Subject: Robot vacuum and mop with its own docking station

Hello,

We sell floor-care machines to households and want a robot that vacuums and mops, together with a docking station that looks after it. Our customers like the robots they have but dislike the daily chores: emptying dust, filling water and rinsing a smelly mop. The station should do all of that, dry the mop and charge the robot. We expect to sell 60,000 sets a year, in the middle of the market, so cost matters but must not spoil the cleaning.

The robot has to go under furniture with 120 mm of clearance and be no more than 400 mm wide. It works on hard floors and on carpet, and must not press a wet mop into the carpet. We want 20 kPa of suction on the strongest setting and four hours on one charge on the gentlest.

The station stands against a wall in a kitchen or utility room. It may take 430 mm of width, 550 mm of depth with the robot parked (mains lead not counted) and 450 mm of height. It runs on 230 V and may draw 650 W. It should hold at least 2 litres of clean water, 2 litres of dirty water and 2.5 litres of dust. Robot and empty station together should stay under 13.5 kg, so that one person can carry the carton.

Everything the owner cleans or empties must come out without tools. Water and mains sit close together here, so the set must pass the household appliance safety standard, IEC 60335.

We assemble ourselves. Around us are the usual appliance suppliers: sheet-metal and machine shops, plastics and rubber moulders, die casters, extruders, spring makers, platers, painters, foam converters, board assemblers, and makers of motors, pumps and batteries.

Kind regards

# The design

**A dry half in front, a wet half behind**

The dock's width decides its shape. A robot about 350 wide leaves some 80 mm of the permitted 430, too little for two tanks beside it. A robot standing wholly in front of a 269 mm deep tower would need 621 mm of depth, against 550. So the robot backs under the tower and everything else goes above it. From the floor up: a platform at 20, the robot to 125, a shelf at 152, machinery to 298, tanks and lids to 408.

Backing in puts the mop over a wash basin, so water belongs in the robot's rear. The battery lies across the front with the main board above it. The main brush is just ahead of centre, with the dust bin directly over it.

For the mop I weigh two turning pads against a belt. Two pads covering 250 mm are each 125 long, and they carry their dirt until they reach the dock. A belt on two 30 mm rollers, 45 apart, fits a hood 98 mm long inside, lays a flat run on the floor and can be wrung as it turns. Sixteen jets wet it; a rubber lip scrapes it into a gutter. Part of the belt carries smooth foam as thick as the pile. Turned down on carpet, it keeps the pile about 7 mm up, so I fit no lifting motor.

A scanner turret would add the head's 22 mm to 105 and miss the 120 limit. The scanner therefore looks out through the bumper window. It sees only about 120 degrees ahead, and the robot must turn to see more.

**Keeping three things on the floor at once**

I allot 4.9 kg to the robot: 48 N. Caster, mop, brush head and the wheel arms' own weight take roughly 8, 8, 4 and 5 N, leaving about 11.5 N of sprung weight a wheel. If the springs gave more, the body would rise and take the mop with it. Each spring has 2.5 N of initial tension and 0.33 N/mm. Stretched from 50 to 94 it pulls 17 N on a 46 mm lever; at the 69.6 mm wheel arm that is 11.2 N. The body should rest on its stops, but 0.3 N is within the error of these weights: the robot must be weighed and the springs set to suit. A lighter robot would need weaker springs.

The mop hood slides on four posts from 1.5 below to 5 above its normal place. The brush head hangs on a hinge and rides on two skids. Both rest by weight alone.

The ramp starts at asin(260/920) = 16.4 degrees. Even if the wheels carried the whole robot, they would need 48 × sin 16.4° / 2 × 0.034 = 0.23 N·m each. The drive gives 0.45 continuously and 1.1 at peak. Three 12:46 stages make 56:1, so 84 rpm at the wheel gives 0.3 m/s. In the last stage 0.45 N·m is 24 N at the teeth; over a 5 mm face, module 0.8 and a form factor near 0.3, that is 20 MPa, and about 50 at peak. Damp nylon yields about there, so the current limit must drop or the face widen. The first and last stages run acetal against nylon, the middle one acetal on acetal, in a glass-filled nylon case that doubles as the suspension arm. With 24 N on a wheel 9.5 mm to one side of the 688 bearing and a pin some 7 mm to the other, the pin takes 33 N and the bearing 57 N. At 0.45 N·m the teeth can add some 30 N to the pin; 63 N on 3 × 6.8 mm is about 3 MPa, and at 84 rpm 0.04 MPa·m/s, where dry nylon bears about 0.1.

Grip is the weaker side. With the arm fully down the spring gives only 7 N a wheel, while the full slope asks for up to 48 × sin 16.4° = 14 N of push in all. With the arms' own 5 N that takes a friction of 14 / 19 = 0.7, too much to expect of wet plastic. A tail roller lifts the rear onto the ramp, and the belt must keep running so that the mop climbs too.

The mop motor's 0.25 N·m gives 16 N at the belt, twice the mop's weight on the floor. Belt tension, 19 N a run, puts 38 N on each roller; a 30 mm aluminium tube with a 1.5 mm wall bends about 0.01 mm under it. The main brush has 0.07 N·m, or 3.4 N at its fins, and 0.2 at peak. The side brush's 0.02 N·m makes 0.24 N at the bristle tips, enough for crumbs. These are bought gearmotors, and the controller watches their current for jams.

**Dust and water through the back wall**

The brush throat occupies the bin's floor and the mop lies behind, so dust leaves above the mop through a duct to the robot's rear. A soft tapered spigot in the dock finds the duct's 34 mm funnel. The narrowest passage is the bin's 22 mm port. Clean water enters through a nozzle beside it. Dirty water goes down into the basin, and an air pump draws it up by putting the dirty tank under vacuum.

Each tank has about 445 cm² of floor inside. To the top of the float's post, 71 mm up, that is 3.1 litres. The dirty tank's float should lift near 60 mm, so I count 2.6 litres there.

Tanks above a mains motor need care. The motor has a hood that vents under its rim; the power unit is closed and double-insulated; bay, tower, bag chamber, hood and rear cover are flame-retardant ABS. The suction motor takes 600 W and the dryer 60 W, so the controller must never run them together.

**Sixty thousand sets**

At this volume moulds pay for the housings. Thermoforming the large covers would save tool cost but give no bosses, ribs or snap catches, so I mould them with walls mostly 2 to 2.5 and 0.6 degrees of draft. PC-ABS goes where the robot is knocked, ABS into most other housings, smoked SAN into the dock tanks. The mop's rollers and the belt's backing plate are cut from extrusions; contacts come from progressive dies; flat seals are die-cut foam. Light outside panels are painted.

Leads that could harm each other's circuits differ in connector family or pin count, so a swapped plug does no harm. Hoses to the floating hood have a free run to bend in.

Wheel arms, brush head, mop hood and tank are built aside and laid into the chassis from above. Fan, laser, bumper and board follow; the top shell's leads are plugged in before it closes. Then battery, brush and mop cassette go in from below. The dock grows upward from its base, and its open back lets the last hoses be clipped on. The owner lifts out bin and waste box, and frees brush guard and mop cassette with finger latches. Side brush and caster pull off: a button on the brush's shaft catches behind the hub's soft web by 0.25 mm a side, and a head on the caster's stem behind a rubber cap on the chassis by 0.3.

**Against the brief**

- Height under furniture: met, 105 mm of 120.
- Robot width: met, 352 mm, or 360 with the side bristles out, of 400.
- Dock: met, 384 of 430 wide, 482 of 550 deep over the rear screw heads, 408 of 450 high.
- Water: met by calculation, 3.1 and 2.6 litres against 2 each; the float's trip level is to be tested.
- Dust: not shown. The 3-litre bag has about 2.9 litres of room above its carrier, against 2.5, but is drawn at 1.8. Whether it fills out, and still leaves through the 144 × 102 mm mouth, is to be tested; if not, the mouth must grow.
- Mass: 11.9 kg of 13.5 as budgeted, so met on paper; to be weighed.
- Supply: 230 V met; 650 W to be tested. With the dryer locked out, the motor leaves 50 W for charging, pumps and losses.
- Suction: not proven, to be measured. The 46 mm impeller turns at 80,000 rpm, a tip speed of 193 m/s, and 1.2 × 193² is 45 kPa before losses, of which 20 must be left. At 45,000 rpm it would be 14 kPa even without losses. I order the fan by its suction as measured with the inlet closed; short of 20 kPa, it needs a larger impeller. Its driver holds it to 100 W, or 6.9 A; with every drive at its peak the robot then draws 18 A, against a fuse of 20. At 12 V, nearly flat, the fan takes 8.3 A and the robot over 19, too near the fuse, so the driver must cap current too. Its noise is to be tested.
- Four hours: to be tested, and doubtful. The battery's 2 × 3.4 × 14.4 = 98 Wh allows 24.5 W on average, so the fan must nearly idle and the brushes run lightly. Their draw must be added up before release; above 24.5 W, the pack must grow. Cells of 2.6 Ah would allow only 18.7 W. The 3.4 Ah cells are of the same size and cost more; they are rated for 10 A each, because two share the 20 A that the pack's fuse lets through.
- Dry carpet: pile held about 7 mm up; deep carpet, into which the mop sinks, and dripping are to be tested; if the pile touches, the hood needs a lift.
- Tool-free care: met, provided that the full bag passes the chamber's mouth. Bin, bag, filter, tanks, main brush and mop come out by hand, and so do side brush and caster, which snap in; a screw in either would miss the need, and the caster's would be inside the robot. The pull that still holds these two on carpet and when the robot is lifted is to be tested.
- Daily chores: emptying, refilling, washing, drying and charging are all provided for; how clean and how dry the mop gets is to be tested.
- IEC 60335: to be tested.
- Cost: not costed; to be priced before moulds are ordered.

Some weak spots stay open. Charging at 1 A takes about seven hours. The ramp's two pegs have only 0.1 mm of play at 140 mm spacing, so some sets may bind: one hole must become a slot. The brush throat's lip stands about 1 mm off the bin when the head drops fully, and relies on suction to close; if that fails, it must be taller. Ramp grip needs rubber in the tracks or a flatter ramp, then trials in the wet.

design.py (build123d, millimetres) builds the pieces and their assembly, and ends with product, the parts list, where each made piece names the folder of its shop programs. Its other words: bodies: what moves as one, the first standing still; joins: how the copies of a body hold; joints: a tree, each at 0 in the pose drawn; stops: copies that meet at the end of a range; couples: gears, screws, belts and cables; springs: their two ends; cables: drawn only; order: each copy with the way it comes from, and how far; show: about six seconds of the product at work; bends: pressed aside as the other moves; limbs: a latch, tab or flap that bends as part of its piece; yearly: how many are made in a year; spec: the ratings, loads, sizes and flows of such a product; drives: what moves each axis; tools: tool points with their payload. Part 1 of 5:

FILE: design.py
"""Robot vacuum with a belt mop, parked in its service dock."""

import functools
import math

from build123d import *


# ---- Mouldings and fasteners
DRAFT = 0.6  # upright walls lean by this much
WALL, THIN = 2.5, 2.0
BOSS_D, PILOT_D, CLEAR_D, PILOT_DEPTH = 6.2, 2.3, 3.2, 10  # for thread-forming screws 2.9
MAGNET_D, MAGNET_H = 8, 3

# ---- Robot, from its centre at the level its wheels stand on; it faces -y
HALF, FLANK_R, CORNER_R, HEIGHT = 176, 500, 105, 105
UNDER, FLOOR, RIM, SKIRT, SHOULDER, DECK = 12, 14.5, 27.5, 28, 96, 102.7
CEILING = DECK - WALL
CHASSIS_SHIFT, SEAM_Y, LID_INSET = 2, -69, 16
GROOVE_PITCH, GROOVE_W, GROOVE_DEPTH, LID_BORDER = 5, 2.5, 0.5, 14
BUTTON_Y, BUTTON_L, BUTTON_W, BUTTON_BOARD_Z = -122, 46, 13, 91
BUTTON_BOSSES = [(-32, BUTTON_Y), (32, BUTTON_Y)]
KEY_ROOT, KEY_PEGS = -19, [(-6, -22.5), (6, -22.5)]  # from the keys' middle
LID_MAGNETS = [(x, y) for x in (-118, 118) for y in (-70, 15)]
LID_PEG_D, CUP_D, CUP_WALL = 11.2, 12.1, 1.9  # the lid's magnet pegs and their cups: room for unlike shrinkage, but less play than the keys have in the lid
POSTS, POST_TOP = [(s * x, y) for x, y in ((126, -113), (151, 78), (100, 146)) for s in (-1, 1)], 84

# Bumper
WINDOW_X, WINDOW_Z, PANE_X, LASER_X, LAMP_X, WINDOW_MID = 90, (52, 88), 35, 72, 97, 71
BUMP, TONGUE_Z = 4, (34, 37.4)
BUMPER_POSTS = [(-76, -146), (76, -146)]
BUMP_SPRING_X, BUMP_SPRING_Z, BUMP_SPRING_Y = 26, 40, (-171, -155)
BUMP_GATE_X, BUMP_GATE_Y, BUMP_GATE_Z, GATE_EAR = 92, -157, 34, 14

# Wheels: three spur stages in the suspension arm, the motor on the arm's pivot
WHEEL_D, WHEEL_W, HUB_D, AXLE_Y, ARM_X, DROP = 68, 20, 60, -8, 128, 25
MODULE, PINION_TEETH, GEAR_TEETH, SHIFT, BACKLASH = 0.8, 12, 46, 0.3, 0.12
CENTRES, STAGE = MODULE * (PINION_TEETH + GEAR_TEETH) / 2, GEAR_TEETH / PINION_TEETH
ARM_L, AXLE_Z = 3 * CENTRES, WHEEL_D / 2
PIVOT_Y = AXLE_Y - ARM_L
CASE_X, CASE_Y, CASE_R, CASE_H = (-17.5, ARM_L + 22), (-21.8, 21.8), (17, 4.2, 4.2, 17), 18.5
CASE_SCREWS = [(-11, 0), (ARM_L + 17.8, -17.6), (ARM_L + 17.8, 17.6)]
MOTOR_SCREWS = [(0, -8.5), (0, 8.5)]  # face of a size 385 motor, 2 x M2.5 at 17
CLUSTER_Z, SLEEVE_D, STUB_D = (7.8, 2.6), 33, 8
LUG_R, LUG_W, SPRING_L = 46, 8, 94
LUG_X = ARM_X + CASE_H + THIN / 2
WELL_X, WELL_Y, WELL_ROOF = (104, 151.5), (-101, 28.5), 58
WELL_SCREWS = [(96.5, -55), (159, -45), (159, 18)]
DROP_GATE_Y, DROP_GATE_Z = PIVOT_Y + 16, 67

# Caster, battery, laser, sensors, main board
CASTER_Y, TRAIL, ROLLER_D, CASTER_SEAT, CASTER_TOP = -128, 7, 22, 31, 42
TAIL_D, TAIL_AXLE, TAIL_SCREW = 14, (147, 8), (0, 162)  # tail roller, 1 above the floor
PACK, PACK_Y, PACK_Z = (146, 38, 38), -77, 14  # 4S2P 18650 and a block 14 long at one end
PACK_SCREWS = [(-45, -104), (45, -104), (-82, -60), (82, -60), (-64, -140), (64, -140)]
PACK_LEAD, SOCKET = (66, PACK_Y), (12, 8)  # over the end block, so that the pack fits one way round only
SWITCH_AT, SWITCH_Z, COMPUTER_AT, COMPUTER_Z, COMPUTER_EAR = (0, -80), 95.5, (52, -78), 92.5, 31  # under the top lid
LIDAR_Y, LIDAR_FOOT, LIDAR_EAR = -134, 34, 32
CLIFFS = [(46, -153, 0), (-46, -153, 180), (159, -25, 90), (-159, -25, 90)]  # x, y, angle
CLIFF_EAR, LOW_BOSS = 18, 23
CARPET_AT, SPEAKER_AT = (58, -122), (106, -122)
BOARD, BOARD_Y, BOARD_Z, BOARD_T = (176, 58), -76, 63, 1.6
BOARD_HOLES = [(x, y) for x in (-62, 62) for y in (-11, 11)]
REAR_PLUGS = {"right wheel": -78, "right drop": -64, "brush": -53, "clean pump": -43, "waste pump": -34, "charge": -24, "battery": -8, "thermistor": 5, "fan": 17.3, "eye": 32.6, "belt": 44, "mop": 53, "left drop": 63, "left wheel": 77}
FRONT_PLUGS = {"right edge": -80, "side brush": -70, "right bump": -61, "right cliff": -51, "right laser": -40, "keys": -27, "bin": -16, "tanks": -5, "scanner": 16, "carpet": 28, "left laser": 40, "left cliff": 51, "left bump": 61, "speaker": 70, "left edge": 80}
PLUGS = {name: (x, 23) for name, x in REAR_PLUGS.items()} | {name: (x, -24) for name, x in FRONT_PLUGS.items()} | {"computer": (21, 11)}
ZH_PITCH = 1.5  # JST ZH, the small plugs that no lead of a motor or a 3.3 V sensor fits
CONTACT_X, CONTACT_SCREW_Y, CONTACT_Z, CONTACT_FACE = 25, 160, 30, 175

# Brushes
SIDE_AT, SIDE_ANGLE, SIDE_REACH = (-102, -121), 70, 82
SIDE_SCREWS = [(SIDE_AT[0] + 20, SIDE_AT[1] + 4), (SIDE_AT[0] - 13, SIDE_AT[1] - 16)]
BRUSH_Y, BRUSH_Z, BRUSH_D, BRUSH_HALF, BRUSH_CORE, FINS, FIN_TWIST = -26, 20, 41, 76.5, 20, 6, 25  # the fins flick the floor by 0.5
TUNNEL_X, TUNNEL_Y, TUNNEL_Z = 80, (BRUSH_Y - 22, BRUSH_Y + 22), (10, 42)
HEAD_PIVOT, HEAD_SWING, HEAD_ARMS = (24, LOW_BOSS), (-1.7, 4.6), (-37, 56)  # the brush head floats from 1.5 below the floor to 4 above it
HEAD_RESTS, HEAD_PADS = [(-93.5, -42), (91, -42)], (-60, 32)  # its lower and upper stops
GUARD_TAB_X, GUARD_LUG_X, GUARD_LATCH_Y, GUARD_LATCH_ROOT = 45, 23, (0, 2), 28
THROAT_X, THROAT_Y, THROAT_Z = (-44, 14), (-29, -16), 44.5
BRUSH_DRIVE_X, BRUSH_MOTOR_AT, BRUSH_DRIVE_SCREWS, BRUSH_EAR_Z = -88, (17, 30), [HEAD_RESTS[0], (HEAD_ARMS[0], 12)], 33

# Bin, fan and emptying duct
BIN_X, BIN_Y, BIN_Z, BIN_SENSOR_X = (-71, 45), (-41, 31), (52, 98.5), 33
CRADLE_Z, CRADLE_FOOT, CRADLE_SCREWS = 50, 35, [(-18, 18), (30, 18), (70, 26)]
FAN_AT, FAN_EAR_Z, FAN_SCREWS = (49.5, 2, 72), 60, [(86, -23), (86, 27)]
OUTLET_X, OUTLET_Y, OUTLET_Z = (3, 19), 41, (8, 24.8)  # the fan's outlet, from the middle of its inlet
DUCT_X, DUCT_Z, DUCT_Y, DUCT_BORE, DUCT_MOUTH, DUCT_SCREWS = -46, 73, (34.1, 167), 31, 34, [(-22, 40.5), (-70, 148)]

# Mop and water
MOP_HALF, MOP_Y, MOP_ROLLER_D, BELT_T, PILE_T = 125, (56, 101), 30, 1, 3
MOP_Z = MOP_ROLLER_D / 2 + BELT_T + PILE_T
MOP_MID = sum(MOP_Y) / 2
BELT_STRETCH = 0.5  # the belt is moulded this much inside the rollers: 1.7 % of stretch, 19 N a run
CHEEK_X, PLATE_HALF, JOURNAL_D, JOURNAL_L = (127.4, 130.2), 125.6, 10, 9
JOURNAL_PLAY, BORE_SPREAD = 0.45, 0.1  # room for the wet nylon to swell, on the side away from the belt's pull
FRAME_X, FRAME_END, FRAME_Y, FRAME_Z = 130.7, 133, (35, 132.8), (12.5, 41)
ROOF = FRAME_Z[1] + THIN
MOP_POSTS, MOP_FLOAT = [(s * 140, y) for y in (36.8, 108) for s in (1, -1)], (-1.5, 5)  # the hood slides on four posts, and its 8 N lie on the floor
MOP_POST_TOP = LOW_BOSS + WALL + MOP_FLOAT[1]
CLIP_W, CLIP_ROOT, CLIP_Z, CLIP_OUT, CLIP_YS = 22, 39, 16, 1.6, (-6.5, 6.5)  # the cassette's two latches
PLATE_PORTS, JETS, JET_PITCH, JET_Y, BARB_D = (16, 26), 16, 15, 82, 4.2
PORT_OPEN = 60  # degrees; the backing plate's screw ports are open to one side
FEED_AT, SPILL_AT, BAR_PEGS = (0, 44), (44, 46), [(-60, 81), (60, 81)]
GUTTER_Y, GUTTER_Z, DRAIN_AT, STRAINER_Z = (121.5, 132.3), (11, 22), (-118, 126.9), (17, 18.4)
MOP_MOTOR_Z, MOP_DRIVE_SCREWS, ROOF_BOSS = 57, [(118, 39), (100, 72.5)], 51
PUMPS, PUMP_EAR = [(-100, 54), (-100, 104)], 15
BELT_SENSOR_AT = (116, 98)
CAN_X, CAN_Y, CAN_Z = (-24, 29), (66, 166), (54, 90)  # 160 ml of clean water
TRAY_Z, TRAY_POSTS, TRAY_FRONT = CAN_Z[0] - THIN, [(-57, 148), (72, 155)], (56, 29)
WASTE_X, WASTE_Y, WASTE_Z, WASTE_PORT = (34, 87), (73, 147), (58.5, 99), (60, 139.6)  # 130 ml of dirty water
PORT_X, PORT_Z, VALVE_D = 5, 66, 7  # refill port
CAN_BARBS = [(-12, 58.5), (14, 84)]  # outlet, overflow
SPILL_FALL = 14  # the overflow hose falls this much on its run across to the hood's barb; that run takes up the hood's float
CAN_SENSOR_X, CAN_FULL, WASTE_SENSOR_Y, WASTE_FULL = -2, 78, 92, 88  # where the level sensors sit
EYE_AT, EYE_Y = (38, 84), 171  # docking receiver

# ---- Dock, from the middle of its back edge on the floor
TOWER_X, TOWER_Y, TOWER_R = (-191.7, 191.7), (-267.7, 1.7), 34.7
SOLE, PLATFORM, PLINTH, BAY_TOP, PANEL_TOP, SEAT, BAND_TOP, LID_Z, DOCK_H = 0.8, 20, 40, 152, 275, 298, 302, 390, 408
LEG_Y, CHEEK_Y, PANEL_Y, PARK_Y = -146, -168, -231, -270
FLUTES, FLUTE_PITCH, FLUTE_W = 11, 7, 3.5
LAMP, LAMP_Z = (22, 4), 288
RAMP_Y, RAMP_R, RAMP_APEX, RAMP_ARC, RAIL_X = (-475, -238), 45, -215, 920, 179
TRACK_X, TRACK_PITCH, TRACK_GAP = (105, 150), 11, 6.5
TRACK_SINK, TRACK_RISE, CHOCK_Y = 2.7, (-305, -293), PARK_Y + AXLE_Y - TRACK_PITCH  # the sunk tracks let the tilted robot in under the ceiling
RAMP_PEGS = [(-70, -250), (70, -250)]
GUIDE_X, GUIDE_Y, GUIDE_FLARE, GUIDE_H, STOP_X = 127.2, (-345, -300, -244), 8, 8, 14  # wheel guides and the robot's stops
BAY_X, BAY_BACK, BAY_R = 188.3, -88, 60
BASIN_X, BASIN_Y, BASIN_Z, BASIN_SENSOR_AT = 136, (-228, -134), 11.5, (60, -146)
TROUGH_Y, TROUGH_TOP = PARK_Y + MOP_MID, PLATFORM + 0.4
ELBOWS = [(-100, -146), (100, TROUGH_Y), (-70, -146)]  # waste, wash water, air
AIR_X, AIR_Y, AIR_TOP = 128, (-133, -92), 30.5  # drying duct
FEET = [(x, y) for x in (-160, 160) for y in (-30, -215)]
BAY_SCREWS = [(x, BAY_BACK + 6) for x in (-100, 48)] + [(x, -98) for x in (-172, 172)]
BAY_POSTS, BAY_POST_TOP = [(x, y) for x in (-168, 168) for y in (-138, -226)], 290
CHAMBER_X, CHAMBER_Y, CHAMBER_Z, CHAMBER_WALL = (-136, 46), (-254, -94), (154, 282), 3  # 3 litres
CHAMBER_SCREWS = [(x, y) for x in (-143, 53) for y in (-242, -122)]
MOUTH_X, MOUTH_Z, HOSE_D, HOSE_TOP = (-117, 27), (164, 266), 32, 205
PANEL_MAGNETS = [(x, z) for x in (-127, 37) for z in (180, 255)]
SUCTION_AT, SUCTION_SCREWS = (50, -182, 213), [(x, y) for x in (75, 135) for y in (-240, -124)]
SHELF_BOSS = 161
HOOD_X, HOOD_Y, HOOD_Z, HOOD_LEAD = (47, 157), (-236.5, -127.5), (164, 268), (130, SUCTION_AT[1])
HOOD_SCREWS = [(105, y) for y in (-242, -122)]
HATCH_X, HATCH_TOP, HATCH_SCREWS = 138, 274, [(x, z) for z in (285, 33) for x in (-100, 100)]  # the back opens to join hoses and leads
WATER_PUMP_AT, VALVE_AT, AIR_PUMP_AT, UNIT_EAR = (76, -104), (120, -105), (-163, -182), 17
POWER_X, POWER_SCREWS = (-158, -84), [(-165, -45), (-77, -45)]
DRYER_X, DRYER_SCREWS = (96, 156), [(89, -40), (163, -40)]
DOCK_BOARD, DOCK_BOARD_AT, DOCK_BOARD_Z = (96, 50), (22, -30), 48
DOCK_BOARD_HOLES = [(x, y) for x in (-43, 43) for y in (-20, 20)]
DOCK_PLUGS = {"supply": (-28, 19), "air pump": (-14, 19), "level": (-2, 19), "water pump": (10, 19), "valve": (19, 19), "dryer": (30, 19), "charge": (-23, -20), "beacon": (10, -20), "lamp": (24, -20), "basin": (-3, -20)}
LEAF_Y, LEAF_SCREW_Y, LEAF_TOP = -84, -68, 62
HOSE_HOLES = [(-73, -66), (80, -66), (79, -24), (-70, -79)]
TANK_X, TANK_HALF, TANK_R, TANK_TOP = (2.7, 187.6), 130.6, (5, 30, 30, 5), 402
TANK_Y = sum(TOWER_Y) / 2
RECESS_X, RECESS_HALF, RECESS_DEPTH, HANDLE_W, HANDLE_H = (26, 162), 96, 30, 22, 12
LATCH_W, LATCH_Z, LATCH_ROOT, CATCH_Z = 46, 354, 402, 372
HOOK_Y, HOOK_Z, CATCH_OUT = 70, 397, 2.3
CLEAN_PORTS, DIRTY_PORTS, FLOAT_AT, FLOAT_STOP = [(110, 112)], [(72, -112), (50, -112)], (26, 0), 372  # in the tank's own frame
DECK_PORTS = [(x, TANK_Y + y) for x, y in CLEAN_PORTS] + [(-x, TANK_Y - y) for x, y in DIRTY_PORTS]

ADD, CUT, KEEP, ASIDE = Mode.ADD, Mode.SUBTRACT, Mode.INTERSECT, Mode.PRIVATE
BOTTOM = (Align.CENTER, Align.CENTER, Align.MIN)
PLANES = {"x": Plane.YZ, "y": Plane.ZX, "z": Plane.XY}


# ---- Features
def about(centre, half):
    return centre - half, centre + half


def grown(span, by):
    return span[0] - by, span[1] + by


def lean(height, draft=DRAFT):
    """What a drafted wall loses over that height."""
    return abs(height) * math.tan(math.radians(draft))


def outline(u, v, r, level=0, inset=0, plane=Plane.XY):
    """A rectangle over the spans u and v; r is one corner radius, or four, anticlockwise from the lowest u and v."""
    width, depth = u[1] - u[0] - 2 * inset, v[1] - v[0] - 2 * inset
    with BuildSketch(plane.offset(level)) as sketch:
        with Locations((sum(u) / 2, sum(v) / 2)):
            if isinstance(r, tuple) or not r:
                Rectangle(width, depth)
            else:
                RectangleRounded(width, depth, max(r - inset, 0.1))
        for corner, radius in zip(((u[0], v[0]), (u[1], v[0]), (u[1], v[1]), (u[0], v[1])), r if isinstance(r, tuple) else ()):
            if radius:
                fillet(sketch.vertices().sort_by_distance((*corner, 0))[0], radius - inset)
    return sketch.sketch


def block(x, y, z, r=0, draft=DRAFT, mode=ADD, along="z", copies=((0, 0, 0),)):
    """A pad or pocket. Along its axis it runs from the first value to the second, and narrows that way by the draft."""
    u, v, (start, end) = {"x": (y, z, x), "y": (z, x, y), "z": (x, y, z)}[along]
    ends = [outline(sorted(u), sorted(v), r, level, inset, PLANES[along]) for level, inset in ((start, 0), (end, lean(end - start, draft)))]
    solid = loft(ends, ruled=True, mode=ASIDE)
    return add([solid.moved(Location(shift)) for shift in copies], mode=mode)


def box(x, y, z, r=0, **more):
    """A block without draft."""
    return block(x, y, z, r, draft=0, **more)


def pins(places, d, span, draft=DRAFT, mode=ADD, along="z"):
    """Round posts or holes, d across at the first value of span and narrowing toward the second. Places leave out the axis's own coordinate."""
    radii = [d / 2, d / 2 - lean(span[1] - span[0], draft)][:: 1 if span[1] > span[0] else -1]
    with Locations(*[PLANES[along].location * Pos(*(place[::-1] if along == "y" else place), min(span)) for place in places]):
        height = abs(span[1] - span[0])
        return Cone(*radii, height, align=BOTTOM, mode=mode) if draft else Cylinder(d / 2, height, align=BOTTOM, mode=mode)


def rods(places, d, span, **more):
    """Pins without draft."""
    return pins(places, d, span, draft=0, **more)


def holes(places, d, span, along="z"):
    return rods(places, d, span, mode=CUT, along=along)


def pilots(places, span):
    """Cored holes for the screws, from the mouth inward; they have the pilot's size in the middle of the grip."""
    pins(places, PILOT_D + 0.1, span, mode=CUT)


def bosses(places, root, tip):
    """Screw bosses from root to tip, cored down to the wall."""
    pins(places, BOSS_D + lean(tip - root), (root, tip))
    pilots(places, (tip, root + math.copysign(0.6, root - tip)))


def ears(places, toward, z, d=9):
    """Screw ears, each running from its place to the point that toward gives for it."""
    with BuildSketch(Plane.XY.offset(z[0])) as sketch:
        for place in places:
            root = toward(*place)
            SlotCenterPoint([(a + b) / 2 for a, b in zip(place, root)], place, d)
    extrude(sketch.sketch, z[1] - z[0])


def turned(profile, axis=Axis.Z, mode=ADD):
    """A solid of revolution from (radius, z) corners."""
    with BuildSketch(Plane.XZ) as sketch:
        Polygon(*profile, align=None)
    return revolve(sketch.sketch, axis, mode=mode)


def plan(inset, z=0, shift=0):
    """The robot's outline: four bowed flanks and four corner arcs."""
    back, reach = FLANK_R - HALF, FLANK_R - CORNER_R
    corner = (math.sqrt(2 * reach**2 - back**2) - back) / 2
    sweep = math.degrees(math.asin(corner / reach))
    with BuildSketch(Plane((0, shift, z))) as sketch:
        with BuildLine():
            for turn in (0, 90, 180, 270):
                CenterArc(Vector(-back, 0).rotate(Axis.Z, turn), FLANK_R - inset, turn - sweep, 2 * sweep)
                CenterArc(Vector(corner, corner).rotate(Axis.Z, turn), CORNER_R - inset, turn + sweep, 90 - 2 * sweep)
        make_face()
    return sketch.sketch


@functools.cache
def skin(*rows, shift=0):
    """The robot's body through rows of (inset, z)."""
    with BuildPart() as body:
        loft([plan(inset, z, shift) for inset, z in rows], ruled=True)
    return body.part


def toothed(teeth, shift, turn=0):
    """Involute spur teeth of 20 degrees, the first on +x unless turned."""
    pressure, pitch = math.radians(20), MODULE * teeth / 2
    base, root, tip = pitch * math.cos(pressure), pitch - MODULE * (1.25 - shift), pitch + MODULE * (1 + shift)
    involute = lambda angle: math.tan(angle) - angle
    thick = MODULE * (math.pi / 2 + 2 * shift * math.tan(pressure)) - BACKLASH / 2
    half = lambda r: thick / (2 * pitch) + involute(pressure) - involute(math.acos(min(base / r, 1)))
    at = lambda r, angle: (r * math.cos(angle), r * math.sin(angle))
    radii, step = [root, *(base + (tip - base) * k / 4 for k in range(1, 5))], 2 * math.pi / teeth
    edges = []
    for centre in (math.radians(turn) + k * step for k in range(teeth)):
        edges += [
            Edge.make_spline([Vector(at(r, centre - half(r))) for r in radii]),
            Edge.make_three_point_arc(at(tip, centre - half(tip)), at(tip, centre), at(tip, centre + half(tip))),
            Edge.make_spline([Vector(at(r, centre + half(r))) for r in radii[::-1]]),
            Edge.make_three_point_arc(at(root, centre + half(root)), at(root, centre + step / 2), at(root, centre + step - half(root))),
        ]
    return Face(Wire(edges))


def mirrored(places):
    """Those places and their mirror images across x = 0."""
    return [(side * x, y) for side in (1, -1) for x, y in places]


def ahead(x, y, angle, distance):
    return x + distance * math.cos(math.radians(angle)), y + distance * math.sin(math.radians(angle))


CLIFF_SCREWS = [ahead(*cliff, CLIFF_EAR) for cliff in CLIFFS]
BUMP_GATE_SCREWS = mirrored([(BUMP_GATE_X, BUMP_GATE_Y + GATE_EAR)])
LIDAR_SCREWS = mirrored([(LIDAR_EAR, LIDAR_Y)])
COMPUTER_SCREWS = [(x, COMPUTER_AT[1]) for x in about(COMPUTER_AT[0], COMPUTER_EAR)]
BOARD_SCREWS = [(x, BOARD_Y + y) for x, y in BOARD_HOLES]
CONTACT_SCREWS = mirrored([(CONTACT_X, CONTACT_SCREW_Y)])
PUMP_SCREWS = [(x, y + side * PUMP_EAR) for x, y in PUMPS for side in (-1, 1)]
BELT_SENSOR_SCREW = ahead(*BELT_SENSOR_AT, 90, CLIFF_EAR)
JET_PLACES = [((k - (JETS - 1) / 2) * JET_PITCH, JET_Y) for k in range(JETS)]
UNIT_SCREWS = [ahead(*at, angle + turn, UNIT_EAR) for at, angle in ((WATER_PUMP_AT, 0), (VALVE_AT, 0), (AIR_PUMP_AT, 90)) for turn in (0, 180)]
DOCK_BOARD_SCREWS = [(DOCK_BOARD_AT[0] + x, DOCK_BOARD_AT[1] + y) for x, y in DOCK_BOARD_HOLES]
LEAF_SCREWS = mirrored([(CONTACT_X, LEAF_SCREW_Y)])
TRAY_SCREWS = [*TRAY_POSTS, TRAY_FRONT]


# ---- Robot body
def make_chassis():
    pack_x, pack_y, pack_top = about(0, PACK[0] / 2 + 1), about(PACK_Y, PACK[1] / 2 + 1), PACK_Z + PACK[2]
    caster = [(0, CASTER_Y)]
    with BuildPart() as lip:  # locates the top shell's skirt
        add(skin((7, 18), (4.7, 22), (4.7, RIM), (5, 50), shift=CHASSIS_SHIFT))
        add(skin((7.2, 17), (6.8, 50), shift=CHASSIS_SHIFT), mode=CUT)
        block(about(0, 200), (-200, SEAM_Y + 6), (50, 17), mode=CUT)
        block(about(0, CONTACT_X + 10), (150, 200), (50, 17), mode=CUT)
    with BuildPart() as part:
        add(skin((9, UNDER), (2.6, 24), (2.5, RIM), shift=CHASSIS_SHIFT))
        add(skin((10.5, FLOOR), (5.1, 24.6), (5, RIM), shift=CHASSIS_SHIFT), mode=CUT)
        add(lip.part)
        block((-22, 44), about(0, 0.8), (FLOOR, FLOOR + 6), copies=[(0, 18, 0), (0, 28, 0)])
        block(about(0, 0.8), (137, 163), (FLOOR, FLOOR + 8), copies=[(x, 0, 0) for x in (-44, -14, 14, 52)])
        block(about(0, 8), about(0, 0.8), (FLOOR, FLOOR + 8), copies=[(side * 158, y, 0) for side in (1, -1) for y in (40, 62)])
        # battery pocket, caster well and screw wells, all open from below
        block(grown(pack_x, 2.2), grown(pack_y, 2.2), (FLOOR, pack_top + WALL), 4)
        ends = [(side * (PACK[0] / 2 + 7.5), PACK_Y + y, 0) for side in (1, -1) for y in (-16.5, 17)]
        block(about(0, 6), about(0, 1.2), (FLOOR, BOARD_Z), copies=ends)  # under the main board's ends, for plugging in
        pins(caster, 51, (FLOOR, CASTER_SEAT + WALL))
        pins(caster, 12.6, (CASTER_SEAT + WALL, CASTER_TOP))
        pins(POSTS, 12.2, (FLOOR, POST_TOP))
        block(pack_x, pack_y, (UNDER, pack_top), 1.8, mode=CUT)
        pins(caster, 46.6, (UNDER, CASTER_SEAT), mode=CUT)
        pins(POSTS, 8.4, (UNDER, POST_TOP - WALL), mode=CUT)
        pins(caster, 8.3, (CASTER_SEAT, CASTER_TOP), mode=CUT)  # tapered like the caster's stem, with room for its nylon to swell
        holes(POSTS, CLEAR_D, (POST_TOP - WALL, POST_TOP))
        box(about(PACK_LEAD[0], SOCKET[0] / 2 + 0.1), about(PACK_LEAD[1], SOCKET[1] / 2 + 0.1), (pack_top, pack_top + WALL), mode=CUT)
        # wheel wells with the lower halves of the arms' journals
        for side in (1, -1):
            well = [side * x for x in WELL_X]
            block(grown(sorted(well), 2.4), grown(WELL_Y, 2.4), (FLOOR, AXLE_Z), 6)
            block(well, WELL_Y, (AXLE_Z, UNDER), 3.6, mode=CUT)
            holes([(PIVOT_Y, AXLE_Z)], SLEEVE_D - 0.2, about(well[0], 4), "x")
            holes([(PIVOT_Y, AXLE_Z)], STUB_D + 0.2, about(well[1], 4), "x")
        # openings for brush, mop and floor sensors
        through = (UNDER, FLOOR)
        box(about(0, TUNNEL_X + 3.2), (pack_y[1] + 2.4, TUNNEL_Y[1] + 4), through, 1, mode=CUT)
        box(about(0, 8), (TUNNEL_Y[1], GUARD_LATCH_Y[1] + 11), through, 1, mode=CUT, copies=[(x, 0, 0) for x in about(0, GUARD_LUG_X)])
        box((BRUSH_DRIVE_X - 11.5, 88), about(BRUSH_Y, 10.5), through, 1, mode=CUT)
        box((BRUSH_DRIVE_X - 11.5, BRUSH_DRIVE_X + 0.5), (BRUSH_Y, 14), through, mode=CUT)
        box(about(0, FRAME_END + 0.6), grown(FRAME_Y, 2.8), through, 4, mode=CUT)
        box(about(0, FRAME_END + 2.5), about(MOP_MID, CLIP_W / 2 + 2), through, 1, mode=CUT)
        box(about(0, FRAME_END + 10.5), about(MOP_MID, 8), through, 1, mode=CUT)
        box(about(0, TAIL_POCKET + 1.6), about(TAIL_AXLE[0], TAIL_D / 2 + 0.9), through, mode=CUT)
        box((FRAME_X, FRAME_END + 15.5), about(MOP_Y[0], 11), through, 2, mode=CUT)
        with Locations(*[Location((x, y, UNDER), angle) for x, y, angle in CLIFFS]):
            Box(22.4, 8.4, WALL, align=BOTTOM, mode=CUT)
        holes([CARPET_AT, SIDE_AT], 12, through)
        holes([ahead(*SPEAKER_AT, 60 * k, 6) for k in range(6)], 3, through)
        # bosses
        bosses(CLIFF_SCREWS + SIDE_SCREWS, FLOOR, LOW_BOSS)
        pins(TRAY_POSTS, 11.4, (FLOOR, TRAY_Z - PILOT_DEPTH))
        pins(TRAY_POSTS, 7.4, (UNDER, TRAY_Z - PILOT_DEPTH - WALL), mode=CUT)
        bosses(TRAY_POSTS, TRAY_Z - PILOT_DEPTH, TRAY_Z)
        bosses(mirrored(WELL_SCREWS), FLOOR, AXLE_Z)
        bosses(LIDAR_SCREWS, FLOOR, LIDAR_FOOT)
        bosses(BUMP_GATE_SCREWS, FLOOR, BUMP_GATE_Z)
        bosses(CRADLE_SCREWS, FLOOR, CRADLE_FOOT)
        bosses(CONTACT_SCREWS, FLOOR, CONTACT_Z)
        bosses(BOARD_SCREWS, pack_top + WALL, BOARD_Z)
        pins([*PACK_SCREWS, TAIL_SCREW], BOSS_D, (FLOOR, LOW_BOSS - 1))
        pilots([*PACK_SCREWS, TAIL_SCREW], (UNDER, LOW_BOSS - 2.6))
        # the mop hood's posts, each with a collar as its lower stop; the brush head's saddles and rests
        pins(MOP_POSTS, 9, (FLOOR, LOW_BOSS + MOP_FLOAT[0]))
        pins(MOP_POSTS, BOSS_D + 0.3, (FLOOR, MOP_POST_TOP))
        pilots(MOP_POSTS, (MOP_POST_TOP, FLOOR))
        block(about(0, 1.5), about(0, 5.5), (FLOOR, HEAD_PIVOT[1] + 2.7), copies=SADDLES)
        holes([HEAD_PIVOT], 5.2, (HEAD_ARMS[0], HEAD_ARMS[0] + 6), "x")
        holes([HEAD_PIVOT], 5.2, (HEAD_ARMS[1] - 6, HEAD_ARMS[1]), "x")
        box(about(0, 2), about(0, 2.6), (HEAD_PIVOT[1], HEAD_PIVOT[1] + 3), mode=CUT, copies=SADDLES)
        block(about(0, 2.5), about(0, 1), (FLOOR, swung(HEAD_RESTS[0][1] - 1, LOW_BOSS, HEAD_SWING[0])), copies=[(x, y, 0) for x, y in HEAD_RESTS])
        # the bumper's guide posts and spring seats
        block(about(0, 6.5), about(0, 1), (FLOOR, TONGUE_Z[0] - 0.1), copies=[(x, y, 0) for x, y in BUMPER_POSTS])
        block(about(0, 1.2), (-6, 18), (FLOOR, TONGUE_Z[0] - 0.1), copies=[(x, y, 0) for x, y in BUMPER_POSTS])
        bosses(BUMPER_POSTS, FLOOR, TONGUE_Z[1] + 0.1)
        seats = [(side * BUMP_SPRING_X, BUMP_SPRING_Y[1], 0) for side in (1, -1)]
        block(about(0, 5), (-lean(BUMP_SPRING_Z - FLOOR), 2), (FLOOR, BUMP_SPRING_Z + 5), copies=seats)
        block(about(0, 1), (1, 7), (FLOOR, BUMP_SPRING_Z), copies=seats)
        block(about(0, 3), (-6, 1), (FLOOR, BUMP_SPRING_Z - 3.6), copies=seats)
        block(about(0, 1.3), (-4.3, -1), (UNDER, BUMP_SPRING_Z - 6), mode=CUT, copies=seats)
    return part.part


def make_bottom_cover():
    """Closes the battery pocket and the front of the wheel wells."""
    z = (UNDER - THIN, UNDER)
    with BuildPart() as part:
        add(skin((10.8, z[0]), (9.2, z[1]), shift=CHASSIS_SHIFT))
        box(about(0, 200), (PACK_Y + 22.3, 200), z, mode=CUT)
        box(about(0, 15), (WELL_Y[0], 0), z, 3, mode=CUT, copies=[(side * (ARM_X + 10), 0, 0) for side in (1, -1)])
        block(about(0, PACK[0] / 2 - 1), about(PACK_Y, 19), (UNDER, UNDER + 1.5), 2)
        box(about(0, PACK[0] / 2 - 2.6), about(PACK_Y, 17.4), (UNDER, UNDER + 1.5), 0.5, mode=CUT)
        box(about(0, 11.5), about(0, 4.5), z, 2, mode=CUT, copies=[(x, y, 0) for x, y, _ in CLIFFS[:2]])
        holes([(0, CASTER_Y)], 47, z)
        holes([SIDE_AT], 27, z)
        holes([CARPET_AT], 13, z)
        holes([ahead(*SPEAKER_AT, 60 * k, 6) for k in range(6)], 3, z)
        holes(PACK_SCREWS, CLEAR_D, z)
    return part.part


def make_battery_pad():
    with BuildPart() as part:
        box(about(0, 60), about(0, 16), (0, 3), 3)
    return part.part


def shell_skin(wall=0):
    return skin((wall, SKIRT), (wall + lean(SHOULDER - SKIRT), SHOULDER - 0.6 * wall), (12 + 0.24 * wall, DECK - 0.9 - wall), (LID_INSET, DECK - wall))


def shell_ports(reach=HALF + 2):
    """What pierces the top shell's rear: emptying port, refill port, docking receiver and exhaust slots."""
    with BuildPart() as part:
        pins([(DUCT_X, DUCT_Z)], DUCT_MOUTH + 1 + 2 * lean(reach - HALF), (reach, 166), along="y")
        pins([(PORT_X, PORT_Z)], 16 + 2 * lean(reach - HALF), (reach, 166), along="y")
        rods([EYE_AT], 8, (170, reach), along="y")
        block(about(0, 1.7 + lean(reach - HALF)), (reach, 154), grown((56, 84), lean(reach - HALF)), 1, along="y", copies=[(77 + 6 * k, 0, 0) for k in range(6)])
    return part.part


def make_top_shell():
    with BuildPart() as front:
        block(about(0, 200), (-200, SEAM_Y), (SKIRT, DECK))
        add(skin((LID_INSET + BUMP + 1.5, SKIRT), (LID_INSET + BUMP + 1.5, DECK)), mode=CUT)
    with BuildPart() as recess:  # for a fingertip under the lid's tab
        block(about(0, 22 + WALL), (152 - WALL, 190), (DECK, DECK - 9.5 - WALL), 6 + WALL)
        add(shell_skin(1), mode=KEEP)
    with BuildPart() as part:
        add(shell_skin())
        add(shell_skin(WALL), mode=CUT)
        add(recess.part)
        block(about(0, 22), (152, 190), (DECK, DECK - 9.5), 6, mode=CUT)
        add(front.part, mode=CUT)
        add(shell_ports(), mode=CUT)
        block(about(0, 8), (165, 180), (SKIRT, CONTACT_Z + 15), mode=CUT, copies=[(side * CONTACT_X, 0, 0) for side in (1, -1)])
        # stiffening ribs, magnet cups and bosses under the deck
        block(about(0, 122), about(-108, 0.8), (CEILING, CEILING - 6))
        block(about(0, 0.8), (-108, 120), (CEILING, CEILING - 6), copies=[(-135, 0, 0), (135, 0, 0)])
        pins(LID_MAGNETS, CUP_D + 2 * CUP_WALL, (CEILING, DECK - 2 * MAGNET_H - THIN))
        pins(LID_MAGNETS, CUP_D, (DECK, DECK - 2 * MAGNET_H), mode=CUT)
        bosses(POSTS, CEILING, POST_TOP)
        bosses(BUTTON_BOSSES, CEILING, BUTTON_BOARD_Z)
        pins([(x, BUTTON_Y + y) for x, y in KEY_PEGS], 2.5, (CEILING, CEILING - 2.5))
        bosses(COMPUTER_SCREWS, CEILING, COMPUTER_Z)
        # under the lid: the main switch's pocket, and the openings for bin and waste box, the latter with two finger scallops
        block(about(SWITCH_AT[0], 15), about(SWITCH_AT[1], 11), (CEILING, SWITCH_Z - THIN), 4)
        block(about(SWITCH_AT[0], 13), about(SWITCH_AT[1], 9), (DECK, SWITCH_Z), 2, mode=CUT)
        box(about(SWITCH_AT[0], 9.6), about(SWITCH_AT[1], 6.5), (SWITCH_Z - THIN, SWITCH_Z), mode=CUT)
        box(grown(BIN_X, 3.3), grown(BIN_Y, 3.3), (CEILING, DECK), 9.3, mode=CUT)
        box(grown(WASTE_X, 1.5), grown(WASTE_Y, 1.5), (CEILING, DECK), 7.5, mode=CUT)
        box(grown(WASTE_X, 15), about(sum(WASTE_Y) / 2, 12), (CEILING, DECK), 10, mode=CUT)
        box(about(0, BUTTON_L / 2 + 0.5), about(BUTTON_Y, BUTTON_W / 2 + 0.5), (CEILING, DECK), 6.9, mode=CUT)
    return part.part


def make_top_lid():
    with BuildPart() as grooves:
        with BuildSketch(Plane.XY.offset(HEIGHT - GROOVE_DEPTH).rotated((0, 0, 45))):
            with GridLocations(0, GROOVE_PITCH, 1, 63):
                Rectangle(400, GROOVE_W)
        extrude(amount=GROOVE_DEPTH)
        add(skin((LID_INSET + LID_BORDER, DECK), (LID_INSET + LID_BORDER, HEIGHT)), mode=KEEP)
        box(about(0, BUTTON_L / 2 + 4), (-HALF, BUTTON_Y + BUTTON_W / 2 + 4), (DECK, HEIGHT), 10, mode=CUT)
    with BuildPart() as part:
        add(skin((LID_INSET, DECK), (LID_INSET + 0.05, HEIGHT - 0.8), (LID_INSET + 0.8, HEIGHT)))
        box(about(0, 20), about(HALF - LID_INSET, 5), (DECK, HEIGHT - 0.5), 4)  # finger tab
        pins(LID_MAGNETS, LID_PEG_D, (DECK, DECK - MAGNET_H))
        holes(LID_MAGNETS, MAGNET_D + 0.1, (DECK - MAGNET_H, DECK))
        box(about(0, BUTTON_L / 2 + 0.5), about(BUTTON_Y, BUTTON_W / 2 + 0.5), (DECK, HEIGHT), 6.9, mode=CUT)
        add(grooves.part, mode=CUT)
    return part.part


def make_buttons():
    """Two keys on spring arms, from a bar that is welded under the deck."""
    low, keys = CEILING - 1.2, [(BUTTON_L / 4, 0), (-BUTTON_L / 4, 0)]
    with BuildPart() as part:
        block(about(0, BUTTON_L / 2), about(0, BUTTON_W / 2), (low, HEIGHT), 6.4)
        block(about(0, BUTTON_L / 2 - 1.4), about(0, BUTTON_W / 2 - 1.4), (low, HEIGHT - 1.5), 5, mode=CUT)
        block(about(0, 2), about(0, BUTTON_W / 2 - 1), (HEIGHT - 1, low))
        block(about(0, 0.5), about(0, BUTTON_W), (low, HEIGHT + 1), draft=-DRAFT, mode=CUT)
        pins(keys, 3, (HEIGHT - 1.5, BUTTON_BOARD_Z + 2.2))
        box(about(0, 1.5), (KEY_ROOT - 1, -BUTTON_W / 2 + 0.7), (low, CEILING), copies=[(x, 0, 0) for x, _ in keys])
        box(about(0, 18), (KEY_ROOT - 7, KEY_ROOT), (low, CEILING), 2)
        holes(KEY_PEGS, 2.6, (low, CEILING))
    return part.part


def bumper_skin(inside=False):
    if inside:
        return skin((4, SKIRT), (4, 32), (WALL, 34), (WALL, SHOULDER - 1.5), (12.6, DECK - 3.3), (LID_INSET + 0.5, DECK - 2.5), (LID_INSET + 0.5, DECK - 0.2))
    return skin((3, SKIRT), (0, 33), (0, SHOULDER), (12, DECK - 0.9), (LID_INSET, DECK - 0.2))


def bumper_slots(z=grown(TONGUE_Z, 0.5)):
    with BuildPart() as part:
        with BuildSketch(Plane.XY.offset(z[0])):
            with Locations(*[(x, y - BUMP / 2) for x, y in BUMPER_POSTS]):
                SlotCenterToCenter(BUMP, BOSS_D + 0.2, rotation=90)
        extrude(amount=z[1] - z[0])
    return part.part


def make_bumper():
    with BuildPart() as inner:
        block(about(0, 6.5), (-174, BUMPER_POSTS[0][1] + 7), grown(TONGUE_Z, 0.2), along="y", copies=[(x, 0, 0) for x, _ in BUMPER_POSTS])
        block(about(0, 1), (-170, BUMP_GATE_Y + 1), (BUMP_GATE_Z + 0.5, BUMP_GATE_Z + 6), along="y", copies=[(x, 0, 0) for x, _ in BUMP_GATE_SCREWS])
        seats = mirrored([(BUMP_SPRING_X, BUMP_SPRING_Z)])
        pins(seats, 9, (-175, BUMP_SPRING_Y[0]), along="y")
        pins(seats, 4.4, (BUMP_SPRING_Y[0], BUMP_SPRING_Y[0] + 5), 3, along="y")
        add(skin((1, SKIRT), (1, DECK)), mode=KEEP)
    with BuildPart() as part:
        add(bumper_skin())
        add(bumper_skin(inside=True), mode=CUT)
        box(about(0, 200), (SEAM_Y - BUMP - 1, 200), (0, HEIGHT), mode=CUT)
        add(inner.part)
        add(bumper_slots(), mode=CUT)
        block(about(0, WINDOW_X + 2), (-HALF - 1, -160), grown(WINDOW_Z, 0.5), 6, 8, CUT, "y")
        pins(mirrored([(LAMP_X, WINDOW_MID + 3)]), 5.6, (-168, -160), 1, CUT, "y")
    return part.part


def window_skin(inset):
    return skin((inset, WINDOW_Z[0] - 10), (inset, WINDOW_Z[1] + 10))


def make_window():
    """Bonded behind the bumper's opening; its middle pane and two lamp lenses stand forward."""
    with BuildPart() as raised:
        block(about(0, PANE_X), (-169, -HALF), (WINDOW_Z[0] + 5, WINDOW_Z[1] - 3), 2, 3, along="y")
        pins(mirrored([(LAMP_X, WINDOW_MID + 3)]), 5, (-158, -170), 1, along="y")
        add(window_skin(1), mode=KEEP)
        add(window_skin(WALL + 1), mode=CUT)
    with BuildPart() as part:
        add(window_skin(WALL))
        add(window_skin(WALL + THIN), mode=CUT)
        block(about(0, LAMP_X + 6), (-150, -HALF), (WINDOW_Z[0] - 4, WINDOW_Z[1] + 2.8), 3, 1, KEEP, "y")
        add(raised.part)
        box(about(0, 3.5), (-HALF, -160), about(WINDOW_MID, 10), 2, mode=CUT, along="y", copies=[(side * LASER_X, 0, 0) for side in (1, -1)])
    return part.part


def coil(outer, wire, length):
    with BuildPart() as part:
        rods([(0, 0)], outer, (0, length))
        holes([(0, 0)], outer - 2 * wire, (0, length))
    return part.part


def make_bumper_spring():
    return coil(6, 0.5, BUMP_SPRING_Y[1] - BUMP_SPRING_Y[0])


def strip(corners, thickness, radius, width):
    """A bent strip along (y, z) corners of its middle line, centred on x = 0."""
    with BuildPart() as part:
        with BuildSketch(Plane.YZ):
            with BuildLine():
                middle = FilletPolyline(*corners, radius=radius + thickness / 2, mode=ASIDE)
                add(Wire(middle.edges()).offset_2d(thickness / 2, side=Side.LEFT, closed=False).edges())
                add(Wire(middle.edges()).offset_2d(thickness / 2, side=Side.RIGHT, closed=False).edges())
                for end in (0, 1):
                    across = (middle % end).rotate(Axis.Z, 90) * thickness / 2
                    Line(middle @ end - across, middle @ end + across)
            make_face()
        extrude(amount=width / 2, both=True)
    return part.part


CONTACT_T, CONTACT_W, CONTACT_TAIL, CONTACT_H = 0.8, 14, 10, 14
CONTACT_REACH = CONTACT_FACE - CONTACT_SCREW_Y - CONTACT_T / 2
CONTACT = [(-CONTACT_TAIL, CONTACT_T / 2), (CONTACT_REACH, CONTACT_T / 2), (CONTACT_REACH, CONTACT_H)]


def make_charging_contact():
    with BuildPart() as part:
        add(strip(CONTACT, CONTACT_T, CONTACT_T, CONTACT_W))
        holes([(0, 0)], CLEAR_D, (0, CONTACT_T))
    return part.part


def bare_board(size, screws, r=3):
    with BuildPart() as part:
        box(about(0, size[0] / 2), about(0, size[1] / 2), (0, BOARD_T), r)
        holes(screws, CLEAR_D, (0, BOARD_T))
    return part.part


BUTTON_BOARD = (76, 22)


def make_main_board():
    return bare_board(BOARD, BOARD_HOLES)


def make_button_board():
    return bare_board(BUTTON_BOARD, [(x, 0) for x, _ in BUTTON_BOSSES])


# ---- Wheel modules. The arm's own frame: origin on the pivot, x toward the axle, z outboard
GEAR_PINS = [(CENTRES, 0), (2 * CENTRES, 0)]
PIN_L, PIN_Z = 18, (1.2, -1.4, 1.2)  # the pins of both clusters and of the output stand in blind holes
AXLE = [(ARM_L, 0)]
CENTRE = [(0, 0)]


def make_gear_case():
    with BuildPart() as part:
        block(CASE_X, CASE_Y, (CASE_H, 0), CASE_R)
        block(grown(CASE_X, -1.7), grown(CASE_Y, -1.7), (CASE_H, THIN), (15.3, 2.5, 2.5, 15.3), mode=CUT)
        bosses(CASE_SCREWS, THIN, CASE_H)
        pins(GEAR_PINS[1:], 6.4, (0, PIN_Z[1] - 1.2))
        for place, top, foot in zip(GEAR_PINS, CLUSTER_Z, PIN_Z):
            pins([place], 7, (THIN, top - 0.2))
            holes([place], 2.97, (foot, top))
        # the motor's sleeve is the inboard journal; its rib and the cover's collar locate the arm endwise
        pins(CENTRE, SLEEVE_D, (0, WELL_X[0] - ARM_X - 2.2))
        block(about(SLEEVE_D / 2 + 0.5, 1.5), about(0, 1), (0, WELL_X[0] - ARM_X + 0.3))
        pins(CENTRE, SLEEVE_D - 3.8, (WELL_X[0] - ARM_X - 2.2, 0), mode=CUT)
        holes(CENTRE, 10.1, (0, THIN))
        holes(MOTOR_SCREWS, 2.7, (0, THIN))
        # seat of the 688 bearing
        pins(AXLE, 21, (0, -6.8))
        holes(AXLE, 15.95, (-5, THIN))
        holes(AXLE, 13, (-6.8, -5))
    return part.part

def make_left_gear_cover():
    top = CASE_H + THIN
    with BuildPart() as part:
        box(CASE_X, CASE_Y, (CASE_H, top), CASE_R)
        box(about(0, LUG_W / 2), (0, LUG_R + 5), (CASE_H, top), 2)
        holes([(0, LUG_R)], 3, (CASE_H, top))
        pins(CENTRE, STUB_D + 4, (top, WELL_X[1] - ARM_X - 0.3))
        rods(CENTRE, STUB_D, (top, WELL_X[1] - ARM_X + 2.2))
        pins(CENTRE, 4.4, (CASE_H, WELL_X[1] - ARM_X + 0.4), mode=CUT)
        for place, bottom in zip(GEAR_PINS + AXLE, (CLUSTER_Z[0] + 10.2, CLUSTER_Z[1] + 10.2, 8.3)):
            pins([place], 7, (CASE_H, bottom))
        for place, foot in zip(GEAR_PINS, PIN_Z):
            holes([place], 3.05, (0, foot + PIN_L + 0.1))
        holes(AXLE, 2.97, (0, PIN_Z[2] + PIN_L))
        holes(CASE_SCREWS, CLEAR_D, (CASE_H, top))
    return part.part


def make_right_gear_cover():
    with BuildPart() as part:
        add(mirror(make_left_gear_cover(), Plane.XZ, mode=ASIDE))
    return part.part


def big_gear(z):
    """46 teeth on a web, a gap facing the pinion that drives it."""
    extrude(toothed(GEAR_TEETH, -SHIFT, 180 / GEAR_TEETH).moved(Pos(0, 0, z[0])), z[1] - z[0], dir=(0, 0, 1))
    for face, way in zip(z, (1, -1)):
        turned([(6.5, face), (15, face), (14.6, face + way), (6.9, face + way)], mode=CUT)


PINION_Z, SHAFT_FLAT = (13, 18), 0.8


def make_motor_pinion():
    """Pressed up to the shoulder of the flat on the motor's shaft; the cover keeps it there."""
    with BuildPart() as part:
        extrude(toothed(PINION_TEETH, SHIFT), 5, dir=(0, 0, 1))
        holes(CENTRE, 2.22, (0, 5))
        box((SHAFT_FLAT, 2), about(0, 1), (0, 5))
    return part.part


def make_cluster_gear():
    with BuildPart() as part:
        big_gear((6, 10))
        extrude(toothed(PINION_TEETH, SHIFT), 6, dir=(0, 0, 1))
        holes(CENTRE, 3.2, (0, 10))
    return part.part


HUB_FLATS, HUB_END = 6, -11


def make_output_gear():
    with BuildPart() as part:
        big_gear((3, 8))
        pins(CENTRE, 10.3, (3, 0))
        rods(CENTRE, 8.04, (-5, 0))
        pins(CENTRE, 8.04, (-5, HUB_END))
        block(about(0, 5), about(0, 1.06), (HUB_END, -5.5), mode=CUT, copies=[(0, side * (HUB_FLATS / 2 + 1), 0) for side in (1, -1)])
        pilots(CENTRE, (HUB_END, -1))
        pins(CENTRE, 3.3, (8, 0.8), mode=CUT)
    return part.part


WHEEL_Z = (-WHEEL_W - 2, -2)


def make_wheel():
    web = (HUB_END - THIN, HUB_END)
    with BuildPart() as part:
        for end in WHEEL_Z:
            pins(CENTRE, HUB_D, (web[0] + 1, end))
        for face, end in zip(web, WHEEL_Z):
            pins(CENTRE, HUB_D - 4.4, (end, face), mode=CUT)
        with BuildSketch(Plane.XY.offset(web[0])):
            with PolarLocations(17, 6):
                Rectangle(23, 1.6)
        extrude(amount=3, dir=(0, 0, -1), taper=1)
        pins(CENTRE, 12.4, (web[1], -5.5))
        rods(CENTRE, 10.4, (-5.5, -5))
        with BuildSketch(Plane.XY.offset(-5.6)):
            Circle(4.08)
            Rectangle(10, HUB_FLATS + 0.1, mode=KEEP)
        extrude(amount=-5.6 - web[1], dir=(0, 0, -1), taper=DRAFT, mode=CUT)
        holes(CENTRE, 8.16, (-5.6, -5))
        holes(CENTRE, CLEAR_D, web)
    return part.part


TREADS = 18


def make_tyre():
    """Two staggered rows of tread blocks."""
    with BuildPart() as part:
        rods(CENTRE, WHEEL_D, WHEEL_Z)
        for z, turn in ((WHEEL_Z[0], 90), (sum(WHEEL_Z) / 2, 90 + 180 / TREADS)):
            with Locations((0, 0, z)), PolarLocations(WHEEL_D / 2, TREADS, turn):
                Box(3.6, 4, WHEEL_W / 2, align=BOTTOM, mode=CUT)
        holes(CENTRE, HUB_D - 1.4, WHEEL_Z)
    return part.part


def housing_skin(wall=0):
    """Over the arm, and higher over the wheel."""
    grow = 2.2 - wall
    with BuildPart() as part:
        block(grown(WELL_X, grow), grown(WELL_Y, grow), (AXLE_Z, WELL_ROOF + THIN - wall), 3.6 + grow)
        block(grown((WELL_X[0] + 0.6, ARM_X + 0.5), grow), grown(about(AXLE_Y, 33), grow), (WELL_ROOF - 1, WHEEL_D + 5 - wall), 3 + grow)
    return part.part


def make_left_wheel_housing():
    roof, swing = WELL_ROOF + THIN, math.radians(DROP)
    hook_y, hook_z = PIVOT_Y + LUG_W / 2 + SPRING_L, AXLE_Z + LUG_R
    with BuildPart() as part:
        add(housing_skin())
        ears(WELL_SCREWS, lambda x, y: (x + (6 if x < ARM_X else -6), y), (AXLE_Z, AXLE_Z + WALL))
        add(housing_skin(2.2), mode=CUT)
        holes(WELL_SCREWS, CLEAR_D, (AXLE_Z, AXLE_Z + WALL))
        holes([(PIVOT_Y, AXLE_Z)], SLEEVE_D - 0.2, about(WELL_X[0], 4), "x")
        holes([(PIVOT_Y, AXLE_Z)], STUB_D + 0.2, about(WELL_X[1], 4), "x")
        # two ribs over the axle take the robot's weight, and the end of the lug's slot stops the drop
        block((ARM_X + 4, WELL_X[1] - 2), about(0, 1), (WELL_ROOF, AXLE_Z + CASE_Y[1] + 0.02), copies=[(0, AXLE_Y + y, 0) for y in (-6, 6)])
        slot_end = PIVOT_Y + (roof - AXLE_Z) * math.tan(swing) + LUG_W / 2 / math.cos(swing)
        box(about(LUG_X, 1.6), (PIVOT_Y - LUG_W / 2, slot_end), (WELL_ROOF - 1, roof), mode=CUT)
        pins([(LUG_X, DROP_GATE_Y + GATE_EAR)], BOSS_D, (roof, DROP_GATE_Z))
        pilots([(LUG_X, DROP_GATE_Y + GATE_EAR)], (DROP_GATE_Z, WELL_ROOF + 0.9))
        # the spring's hook lies in the notch of a braced post
        block(about(LUG_X, 5), (hook_y - lean(hook_z - roof), hook_y + 2.5), (roof, hook_z + 5))
        block(about(0, 1), (hook_y + 1, hook_y + 9), (roof, hook_z - 3), copies=[(LUG_X + side * 3.5, 0, 0) for side in (1, -1)])
        block(about(LUG_X, 0.8), (hook_y - 2, hook_y + 4), (hook_z + 5, hook_z - 0.5), mode=CUT)
    return part.part


def make_right_wheel_housing():
    with BuildPart() as part:
        add(mirror(make_left_wheel_housing(), Plane.YZ, mode=ASIDE))
    return part.part


def make_suspension_spring():
    """0.33 N/mm: 11 N a wheel with the arm up, so that the body rides on its stops and the mop on the floor; 7 N with it right down."""
    return coil(9, 0.9, SPRING_L)


CASTER_AXLE, FORK_RIM = [(TRAIL, ROLLER_D / 2)], 13.5


def axle_bore(side, reach=1):
    with BuildPart() as part:
        rods(CASTER_AXLE, 2.95, (side * 7, side * (13 + reach)), along="x")
    return part.part


def make_caster_fork():
    """Its stem and collar run in silicone grease; the stem's head snaps through the catch above its bore."""
    top = CASTER_SEAT - 0.5
    with BuildPart() as part:
        pins(CENTRE, 44.5, (FORK_RIM, top))
        pins(CENTRE, 40.5, (FORK_RIM, top - THIN), mode=CUT)
        block(about(0, 1.5), about(TRAIL, 4.5), (top - THIN, 6.5), 1, copies=[(side * 10.7, 0, 0) for side in (1, -1)])
        rods(CENTRE, 13, (top, CASTER_SEAT))
        pins(CENTRE, 8.1, (CASTER_SEAT, CASTER_TOP - 0.3))
        turned([(r, CASTER_TOP + up) for r, up in ((0, -1), (3.2, -1), (3.2, 1.4), (3.8, 2.1), (3.8, 2.5), (2.6, 4.2), (0, 4.2))])
        pins(CENTRE, 3.4, (CASTER_TOP + 4.2, top), mode=CUT)
        add([axle_bore(1), axle_bore(-1)], mode=CUT)
    return part.part


def make_caster_catch():
    """A rubber cap, glued over the boss in which the caster's stem turns; the stem pulls out of it by hand."""
    with BuildPart() as part:
        rods(CENTRE, 16, (CASTER_TOP - 5, CASTER_TOP + 1.6))
        pins(CENTRE, 12.6, (CASTER_SEAT + WALL, CASTER_TOP), mode=CUT)
        holes(CENTRE, 7, (CASTER_TOP - 1, CASTER_TOP + 1.6))
    return part.part


def make_caster_roller():
    radius = ROLLER_D / 2
    with BuildPart() as part:
        with BuildSketch(Plane.XZ):
            with BuildLine():
                ThreePointArc((radius - 1.5, -9), (radius, 0), (radius - 1.5, 9))
                Polyline((radius - 1.5, 9), (7.8, 9), (7.4, 1), (3.9, 1), (3.6, 9), (1.7, 9), (1.6, 0), (1.7, -9), (3.6, -9), (3.9, -1), (7.4, -1), (7.8, -9), (radius - 1.5, -9))
            make_face()
        revolve(axis=Axis.Z)
    return part.part


# ---- Brushes
def tunnel_skin(inside=False):
    with BuildPart() as part:
        if inside:
            block(about(0, TUNNEL_X), grown(TUNNEL_Y, 0.2), TUNNEL_Z)
        else:
            block(about(0, TUNNEL_X + 2.4), grown(TUNNEL_Y, 2.3), (LOW_BOSS, TUNNEL_Z[1] + THIN))
        fillet(part.faces().sort_by(Axis.Z)[-1].edges().filter_by(Axis.X), 12 if inside else 14)
        if not inside:
            block(about(0, TUNNEL_X + 2.4), grown(TUNNEL_Y, 2.3), (LOW_BOSS, TUNNEL_Z[0]))
    return part.part


SADDLES = [(x + math.copysign(3.3, -x), HEAD_PIVOT[0], 0) for x in HEAD_ARMS]
SILL_Z, LUG_Z, SOLE_Z = 12.6, (7.5, 9.9), 3


def swung(y, z, angle):
    """How high a level face of the brush head stands at y, when the head has swung by that angle."""
    turn = math.radians(angle)
    return HEAD_PIVOT[1] + (z - HEAD_PIVOT[1]) / math.cos(turn) + (HEAD_PIVOT[0] - y) * math.tan(turn)


def guard_windows(reach=1):
    """For the guard's tabs in the housing's front wall, and for its lugs in the two latches."""
    with BuildPart() as front:
        box(about(0, 4.3), (TUNNEL_Y[0] - 2.3 - reach, TUNNEL_Y[0]), (SILL_Z, SILL_Z + 3.4), copies=[(x, 0, 0) for x in about(0, GUARD_TAB_X)])
    with BuildPart() as rear:
        box(about(0, 3.3), (GUARD_LATCH_Y[0], GUARD_LATCH_Y[1] + 8 + reach), (LUG_Z[0], LUG_Z[1] + 0.2), copies=[(x, 0, 0) for x in about(0, GUARD_LUG_X)])
    return front.part, rear.part


def make_brush_housing():
    """Reaches forward on two arms from pins in the chassis, and rides on the guard's skids by its own weight; it carries the drive."""
    latches, back = [(x, 0, 0) for x in about(0, GUARD_LUG_X)], GUARD_LATCH_Y[1]
    with BuildPart() as part:
        add(tunnel_skin())
        ears(HEAD_RESTS, lambda x, y: (math.copysign(TUNNEL_X, x), y), (LOW_BOSS, LOW_BOSS + WALL), 8)
        for end in about(LOW_BOSS, 6):
            block(about(0, 1.5), (TUNNEL_Y[1], HEAD_PIVOT[0] + 4), (LOW_BOSS, end), copies=[(x, 0, 0) for x in HEAD_ARMS])
        for x in HEAD_ARMS:
            rods([HEAD_PIVOT], 5, (x, x - math.copysign(6, x)), along="x")
        pins(BRUSH_DRIVE_SCREWS, BOSS_D + 0.2, (LOW_BOSS, BRUSH_EAR_Z))
        pilots(BRUSH_DRIVE_SCREWS, (BRUSH_EAR_Z, LOW_BOSS + THIN))
        block(grown(THROAT_X, 3), grown(THROAT_Y, 3), (TUNNEL_Z[1], THROAT_Z), 4)
        # two latches, each with a hook for a fingertip: 7 N rearward frees the guard
        box(about(0, 7), (TUNNEL_Y[1], back), (GUARD_LATCH_ROOT, GUARD_LATCH_ROOT + WALL), copies=latches)
        block(about(0, 7), GUARD_LATCH_Y, (GUARD_LATCH_ROOT, LUG_Z[0] - 2.3), copies=latches)
        box(about(0, 6.7), (back - 1, back + 8), (LUG_Z[1] + 0.6, LUG_Z[1] + 2.4), copies=latches)
        box(about(0, 6.7), (back + 6.3, back + 8), (LUG_Z[0] - 1.5, LUG_Z[1] + 0.6), copies=latches)
        add(tunnel_skin(inside=True), mode=CUT)
        add(guard_windows(), mode=CUT)
        box(THROAT_X, THROAT_Y, (TUNNEL_Z[1] - 1, THROAT_Z), 1, mode=CUT)
        block(about(0, 90), about(BRUSH_Y, 8.3), (TUNNEL_Z[0], BRUSH_Z + 8.1), mode=CUT)
    return part.part


GUARD_HALF, INTAKE_HALF, INTAKE_Y, NOSE_Z, SQUEEGEE_Z = TUNNEL_X + 2.4, TUNNEL_X - 0.5, (BRUSH_Y - 15.4, BRUSH_Y + 16.2), 8.2, 5
